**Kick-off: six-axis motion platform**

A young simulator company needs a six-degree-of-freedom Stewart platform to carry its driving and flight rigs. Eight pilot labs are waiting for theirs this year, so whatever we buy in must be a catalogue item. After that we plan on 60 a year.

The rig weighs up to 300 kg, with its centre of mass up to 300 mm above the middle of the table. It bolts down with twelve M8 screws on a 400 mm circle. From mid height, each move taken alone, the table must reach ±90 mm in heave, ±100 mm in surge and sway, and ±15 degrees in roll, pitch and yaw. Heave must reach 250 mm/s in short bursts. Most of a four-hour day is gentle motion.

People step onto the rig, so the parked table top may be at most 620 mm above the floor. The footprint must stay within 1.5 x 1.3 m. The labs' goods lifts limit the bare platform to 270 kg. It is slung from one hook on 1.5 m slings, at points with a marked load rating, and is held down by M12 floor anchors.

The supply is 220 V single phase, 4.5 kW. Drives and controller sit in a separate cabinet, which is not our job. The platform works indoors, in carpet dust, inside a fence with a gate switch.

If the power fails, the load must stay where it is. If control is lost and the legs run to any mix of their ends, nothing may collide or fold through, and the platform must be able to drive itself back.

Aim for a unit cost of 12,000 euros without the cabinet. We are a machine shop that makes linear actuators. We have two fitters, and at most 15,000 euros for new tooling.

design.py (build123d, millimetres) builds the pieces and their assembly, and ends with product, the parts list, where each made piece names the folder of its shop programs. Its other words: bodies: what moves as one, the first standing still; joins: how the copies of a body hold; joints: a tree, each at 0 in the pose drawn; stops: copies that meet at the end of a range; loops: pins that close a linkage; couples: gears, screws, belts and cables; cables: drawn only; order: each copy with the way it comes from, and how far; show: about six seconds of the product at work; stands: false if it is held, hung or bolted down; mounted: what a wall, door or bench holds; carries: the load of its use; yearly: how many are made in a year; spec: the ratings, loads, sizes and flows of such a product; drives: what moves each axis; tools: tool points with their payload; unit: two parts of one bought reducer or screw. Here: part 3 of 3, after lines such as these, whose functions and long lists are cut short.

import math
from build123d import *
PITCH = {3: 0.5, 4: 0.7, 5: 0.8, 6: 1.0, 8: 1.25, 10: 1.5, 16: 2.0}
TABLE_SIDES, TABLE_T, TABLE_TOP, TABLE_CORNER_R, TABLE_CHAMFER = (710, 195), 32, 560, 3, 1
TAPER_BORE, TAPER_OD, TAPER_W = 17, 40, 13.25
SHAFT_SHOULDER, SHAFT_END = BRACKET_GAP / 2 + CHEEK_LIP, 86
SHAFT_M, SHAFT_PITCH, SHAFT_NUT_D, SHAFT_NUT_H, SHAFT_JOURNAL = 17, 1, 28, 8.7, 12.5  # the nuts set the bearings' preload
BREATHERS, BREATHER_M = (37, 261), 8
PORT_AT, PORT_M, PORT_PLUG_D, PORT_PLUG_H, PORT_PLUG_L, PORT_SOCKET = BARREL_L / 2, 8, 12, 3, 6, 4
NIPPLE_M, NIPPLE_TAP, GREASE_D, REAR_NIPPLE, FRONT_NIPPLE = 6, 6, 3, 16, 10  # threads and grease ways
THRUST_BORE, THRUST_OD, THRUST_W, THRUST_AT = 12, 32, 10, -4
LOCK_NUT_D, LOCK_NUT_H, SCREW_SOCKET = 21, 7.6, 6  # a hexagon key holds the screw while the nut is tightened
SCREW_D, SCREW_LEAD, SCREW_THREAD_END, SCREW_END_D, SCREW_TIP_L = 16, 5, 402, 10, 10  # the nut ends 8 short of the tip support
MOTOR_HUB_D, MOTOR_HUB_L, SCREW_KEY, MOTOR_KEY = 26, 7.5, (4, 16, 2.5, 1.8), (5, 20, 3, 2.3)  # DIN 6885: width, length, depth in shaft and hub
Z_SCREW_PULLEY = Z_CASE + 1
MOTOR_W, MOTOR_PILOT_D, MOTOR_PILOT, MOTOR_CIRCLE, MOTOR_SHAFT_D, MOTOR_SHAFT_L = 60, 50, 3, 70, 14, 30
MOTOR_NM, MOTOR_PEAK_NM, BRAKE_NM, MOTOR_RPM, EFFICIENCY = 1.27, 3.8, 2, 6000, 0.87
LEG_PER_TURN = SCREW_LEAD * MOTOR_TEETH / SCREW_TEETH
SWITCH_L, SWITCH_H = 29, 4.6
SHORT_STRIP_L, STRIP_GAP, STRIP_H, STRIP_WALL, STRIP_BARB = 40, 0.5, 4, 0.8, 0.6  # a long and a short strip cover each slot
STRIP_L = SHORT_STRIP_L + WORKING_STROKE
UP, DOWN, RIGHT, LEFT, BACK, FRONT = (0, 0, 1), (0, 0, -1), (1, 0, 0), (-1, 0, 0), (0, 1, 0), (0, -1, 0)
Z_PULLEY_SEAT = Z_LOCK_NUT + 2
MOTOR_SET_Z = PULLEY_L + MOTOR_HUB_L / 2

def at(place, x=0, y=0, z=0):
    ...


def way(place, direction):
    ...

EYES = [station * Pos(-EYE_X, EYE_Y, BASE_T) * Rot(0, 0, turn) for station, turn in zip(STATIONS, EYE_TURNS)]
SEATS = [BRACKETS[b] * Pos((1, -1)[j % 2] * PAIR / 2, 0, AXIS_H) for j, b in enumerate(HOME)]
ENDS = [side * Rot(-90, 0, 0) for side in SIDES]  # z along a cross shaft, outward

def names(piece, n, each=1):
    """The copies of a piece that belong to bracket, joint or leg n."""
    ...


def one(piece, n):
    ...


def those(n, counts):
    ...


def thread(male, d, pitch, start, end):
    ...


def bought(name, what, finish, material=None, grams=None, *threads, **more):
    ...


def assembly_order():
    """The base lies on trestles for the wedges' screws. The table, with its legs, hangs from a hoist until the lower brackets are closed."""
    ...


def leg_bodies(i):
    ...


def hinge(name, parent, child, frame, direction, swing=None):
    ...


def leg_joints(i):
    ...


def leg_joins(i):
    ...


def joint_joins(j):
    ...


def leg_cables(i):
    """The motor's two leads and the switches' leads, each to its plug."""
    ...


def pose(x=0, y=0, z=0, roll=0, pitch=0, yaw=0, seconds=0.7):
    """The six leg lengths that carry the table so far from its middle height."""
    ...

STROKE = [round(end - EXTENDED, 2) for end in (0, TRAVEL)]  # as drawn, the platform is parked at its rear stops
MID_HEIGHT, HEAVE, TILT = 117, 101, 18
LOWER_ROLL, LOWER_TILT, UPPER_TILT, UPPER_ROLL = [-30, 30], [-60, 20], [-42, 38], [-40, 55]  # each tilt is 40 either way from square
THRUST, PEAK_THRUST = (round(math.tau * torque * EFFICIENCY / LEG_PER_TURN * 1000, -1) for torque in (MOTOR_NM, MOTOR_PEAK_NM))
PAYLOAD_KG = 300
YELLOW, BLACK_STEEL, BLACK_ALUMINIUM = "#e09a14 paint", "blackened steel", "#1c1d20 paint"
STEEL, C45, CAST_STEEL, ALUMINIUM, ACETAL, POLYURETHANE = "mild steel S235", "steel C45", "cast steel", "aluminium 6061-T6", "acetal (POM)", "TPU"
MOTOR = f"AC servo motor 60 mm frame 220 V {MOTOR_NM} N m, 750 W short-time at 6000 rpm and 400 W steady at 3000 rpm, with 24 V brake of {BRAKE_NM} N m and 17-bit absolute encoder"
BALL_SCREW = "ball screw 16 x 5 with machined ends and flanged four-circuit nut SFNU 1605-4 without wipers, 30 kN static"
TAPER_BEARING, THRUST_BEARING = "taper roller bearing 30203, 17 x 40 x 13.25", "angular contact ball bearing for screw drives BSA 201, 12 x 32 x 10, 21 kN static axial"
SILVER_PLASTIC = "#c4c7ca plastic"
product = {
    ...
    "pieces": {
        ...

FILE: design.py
        **bought("Taper bearing cup", TAPER_BEARING, "steel", "steel", 27), **bought("Taper bearing cone", TAPER_BEARING, "steel", "steel", 52),
        **bought("Thrust bearing inner", THRUST_BEARING, "steel", "steel", 11), **bought("Thrust bearing outer", THRUST_BEARING, "steel", "steel", 26),
        **bought("Needle cup", "sealed needle roller cup 15 x 22 x 10", BLACK_STEEL, "steel", 16),
        **bought("Snap ring", "internal circlip DIN 472 22 x 1", "steel", "spring steel", 1, flexible=True),
        **bought("Shaft nut", "self-locking slotted round nut GUK M17 x 1", "zinc steel", "steel", 20, thread(False, SHAFT_M, SHAFT_PITCH, 0, SHAFT_NUT_H)),
        **bought("Lock nut", "self-locking slotted round nut GUK M12 x 1", "zinc steel", "steel", 11, thread(False, THRUST_BORE, 1, 0, LOCK_NUT_H)),
        **bought("Joint seal", "shaft seal 22 x 34 x 5 NBR", "black rubber", "rubber NBR", 3), **bought("Screw seal", "shaft seal 20 x 26 x 4 NBR", "black rubber", "rubber NBR", 2),
        **bought("Rod wiper", "rod wiper 35 x 45 x 5 NBR, metal-cased", "black rubber", "rubber NBR", 6),
        **bought("Guide strip", "split PTFE piston guide ring 50 x 47 x 15", "#6b5a3a plastic", "PTFE", 9, flexible=True), **bought("Magnet ring", "split rubber-bonded magnet ring 49 x 42 x 5", "black rubber", "rubber NBR", 9),
        **bought("Breather", "sintered brass breather plug M8", "brass", "brass", 4, thread(True, BREATHER_M, PITCH[BREATHER_M], 0, -6)),
        **bought("Grease nipple", "flush grease nipple DIN 3405 M6", "zinc steel", "steel", 2, thread(True, NIPPLE_M, PITCH[NIPPLE_M], 0, -4)),
        **bought("Port plug", "collared screw plug M8 x 6 with hexagon socket", "zinc steel", "steel", 4, thread(True, PORT_M, PITCH[PORT_M], 0, -PORT_PLUG_L)),
        **bought("Ball screw", BALL_SCREW, "steel", "steel", 400, thread(True, THRUST_BORE, 1, Z_SCREW_PULLEY, Z_PULLEY_SEAT), thread(False, 5, PITCH[5], SCREW_THREAD_END + SCREW_TIP_L, SCREW_THREAD_END)),
        **bought("Ball nut", BALL_SCREW, "steel", "steel", 200),
        **bought("Motor stator", MOTOR, "aluminium", "aluminium", 900), **bought("Motor end", MOTOR, "black plastic", "aluminium", 400), **bought("Motor rotor", MOTOR, "steel", "steel", 300),
        **bought("Belt", "toothed belt 16 AT5/300, 16 mm wide, polyurethane with steel cords", "grey rubber", POLYURETHANE, 16),
        **bought("Screw pulley", "timing pulley AT5, 36 teeth, for a 16 mm belt, C45, one flange, with hub and stepped bore 12 H7 with keyway", "steel", "steel", 290),
        **bought("Motor pulley", "timing pulley AT5, 18 teeth, for a 16 mm belt, aluminium, one flange, with hub and bore 14 H7 with keyway", "aluminium", "aluminium", 25,
                 thread(False, 4, PITCH[4], 0, 0) | {"from": [0, -MOTOR_HUB_D / 2, MOTOR_SET_Z], "to": [0, -MOTOR_SHAFT_D / 2, MOTOR_SET_Z]}),
        **bought("Motor key", "parallel key DIN 6885 A 5 x 5 x 20", "steel", "steel", 4), **bought("Screw key", "parallel key DIN 6885 A 4 x 4 x 16", "steel", "steel", 2),
        **bought("Limit switch", "magnetic T-slot cylinder sensor 24 V PNP", SILVER_PLASTIC, "PA6", 5, thread(False, 3, PITCH[3], 0, -SWITCH_H)),
        **bought("Slot strip", f"snap-in cover strip of soft PVC for a 5 mm sensor slot, {STRIP_L} long", SILVER_PLASTIC, "PVC", 2.3, flexible=True),
        **bought("Short slot strip", f"snap-in cover strip of soft PVC for a 5 mm sensor slot, {SHORT_STRIP_L} long", SILVER_PLASTIC, "PVC", 0.5, flexible=True),
        **bought("Power plug", "keyed 6-pin motor and brake plug 600 V 9 A", "white plastic", "PA6", 5), **bought("Encoder plug", "keyed 9-pin encoder plug", "white plastic", "PA6", 6),
        **bought("Switch plug", "keyed 4-pin sensor plug", "white plastic", "PA6", 3),
    },
    "bodies": {
        "base": ["Base-1"],
        "table": ["Table-1", "Earth washer-2", "Earth screw-2"] + [name for b in range(3, 6) for name in those(b, {"Bracket floor": 1, "Floor screw": 4, "Floor dowel": 2, "Cheek": 2, "Cheek screw": 4, "Rib": 1, "Rib screw": 4})]
                 + [name for j in range(6, 12) for name in those(j, {"Joint seal": 2, "Taper bearing cup": 2, "Bearing cap": 2, "Cap screw": 8})],
        **{body: members for i in range(6) for body, members in leg_bodies(i).items()},
        **{f"eye {k + 1}": [one("Lifting eye", k)] for k in range(3)},
    },
    # Screws and the threads of retainer, piston, rod end and forks are set with thread locker; the round nuts lock themselves.
    "joins": [join for i in range(6) for join in leg_joins(i)] + [join for j in range(12) for join in joint_joins(j)]
             + [[dowel, "Base-1", "press"] for dowel in names("Wedge dowel", 0, 6)]
             + [[dowel, one("Wedge", b) if b < 3 else "Table-1", "press"] for b in range(6) for dowel in names("Floor dowel", b, 2)],
    # Only the slides are driven and have stops. The legs' stops act first: in any mix of strokes, even metal to metal, the pivots stay within their ranges
    # On those stops the payload puts up to 4600 N on a leg: its brake holds that, and its motor drives it back.
    "joints": [joint for i in range(6) for joint in leg_joints(i)] + [hinge("upper roll 1", "upper cross 1", "table", SEATS[6], BACK, UPPER_ROLL)]
              + [hinge(f"eye swivel {k + 1}", "base", f"eye {k + 1}", EYES[k], UP) for k in range(3)],
    # The other five upper shafts close their loops in the table's brackets, each at its two bearings.
    "loops": [{"between": [f"upper cross {i + 1}", "table"], "at": list(at(SEATS[i + 6] * end, z=SHAFT_SHOULDER + TAPER_W / 2)), "axis": list(way(SEATS[i + 6], BACK))} for i in range(1, 6) for end in ENDS],
    "stops": [{"joint": f"leg {i + 1}.slide", "at": end, "between": [one(a, i), one(b, i)]} for i in range(6) for end, (a, b) in zip(STROKE, (("Strike plate", "Rear stop"), ("Piston", "Front stop")))],
    # A rod's own turn also screws its nut along, by 0.014 a degree, which the controller allows for
    "couples": [couple for i in range(6) for couple in (
        {"follows": f"screw {i + 1}", "drive": f"leg {i + 1}.slide", "ratio": -360 / SCREW_LEAD, "between": [one("Ball screw", i), one("Ball nut", i)], "unit": True},
        {"follows": f"motor {i + 1}", "drive": f"screw {i + 1}", "between": [one("Motor pulley", i), one("Screw pulley", i)], "belt": one("Belt", i)})],
    # The rated thrust is steady up to half the top speed, and short-time above it
    "drives": [{"joint": f"leg {i + 1}.slide", "by": [one("Motor stator", i), one("Motor rotor", i)], "rated": THRUST, "peak": PEAK_THRUST, "speed": MOTOR_RPM / 60 * LEG_PER_TURN, "brake": True} for i in range(6)],
    # The platform is bolted to the floor by twelve M12 anchors, and works inside a fence whose gate is in the stop circuit.
    "stands": False,
    "mounted": ["Base-1"],
    # The payload's centre may lie 300 above the middle of the table. The worst mix of working strokes then puts 2500 N on a leg:
    # its motor holds that within its rated torque, and its brake holds 5000 N.
    "tools": [{"on": "Table-1", "at": [0, 0, TABLE_TOP], "payload_kg": PAYLOAD_KG}],
    "carries": [{"on": ["Table-1"], "newtons": round(PAYLOAD_KG * 9.81)}],
    # The drives, the controller and the supplies are in a cabinet of their own, whose cables meet the three plugs of each leg.
    # Rail 220 V AC, 4.5 kW, 25 A, from the mains through isolator, breaker, filter and contactor: servo drives 1 to 6.
    # Rail 24 V DC, 5 A, from the cabinet's supply: six brakes at 0.3 A, twelve limit switches at 10 mA, the controller.
    # Rail 5 V DC, 0.2 A, from each drive: its encoder.
    # Motor n (3 A rated, 9 A peak): drive n's U, V, W and earth, by the power plug and the black lead, 4 x 0.75 mm2.
    # Brake n: drive n's brake output and its relay, by two more cores of the black lead.
    # Encoder n: drive n's feedback input, by the encoder plug and the grey, shielded lead.
    # Limit switches of leg n: drive n's two overtravel inputs, by the switch plug (24 V, 0 V, in, out).
    # The controller holds the table to 40 degrees a second, and each drive ramps to rest at the ends of the working stroke by its own encoder.
    # Should a leg still reach a switch at full speed, its drive stops it at peak torque within 6 mm inward or 4 outward, short of the buffer;
    # on the brakes alone it squeezes a buffer by up to 3 mm. All six at full speed into the worst mix squeeze them by 2 mm, or 4.8 on the brakes.
    # The inner switch is also the home switch; a leg passes it only at 10 mm/s, to park or to start.
    # Earth: each leg by its motor's earth core; the base and the table by leads from the cabinet to their earth screws, on bare metal.
    # Each drive guards its motor against overload by its current and the encoder's temperature.
    # The stop button on the cabinet, or any drive's fault, opens the contactor and drops all six brakes. There is no fan.
    "cables": [cable for i in range(6) for cable in leg_cables(i)],
    "order": assembly_order(),
    "show": [pose(z=-HEAVE, seconds=0.5), pose(z=HEAVE, seconds=1), pose(roll=TILT, seconds=1), pose(pitch=TILT), pose(yaw=20), pose(x=100), pose(y=-100), pose(z=-HEAVE, seconds=0.9)],
    "spec": {"grams": 240000, "size": [1360, 1178, TABLE_TOP], "volts": 220, "watts": 4500},
}
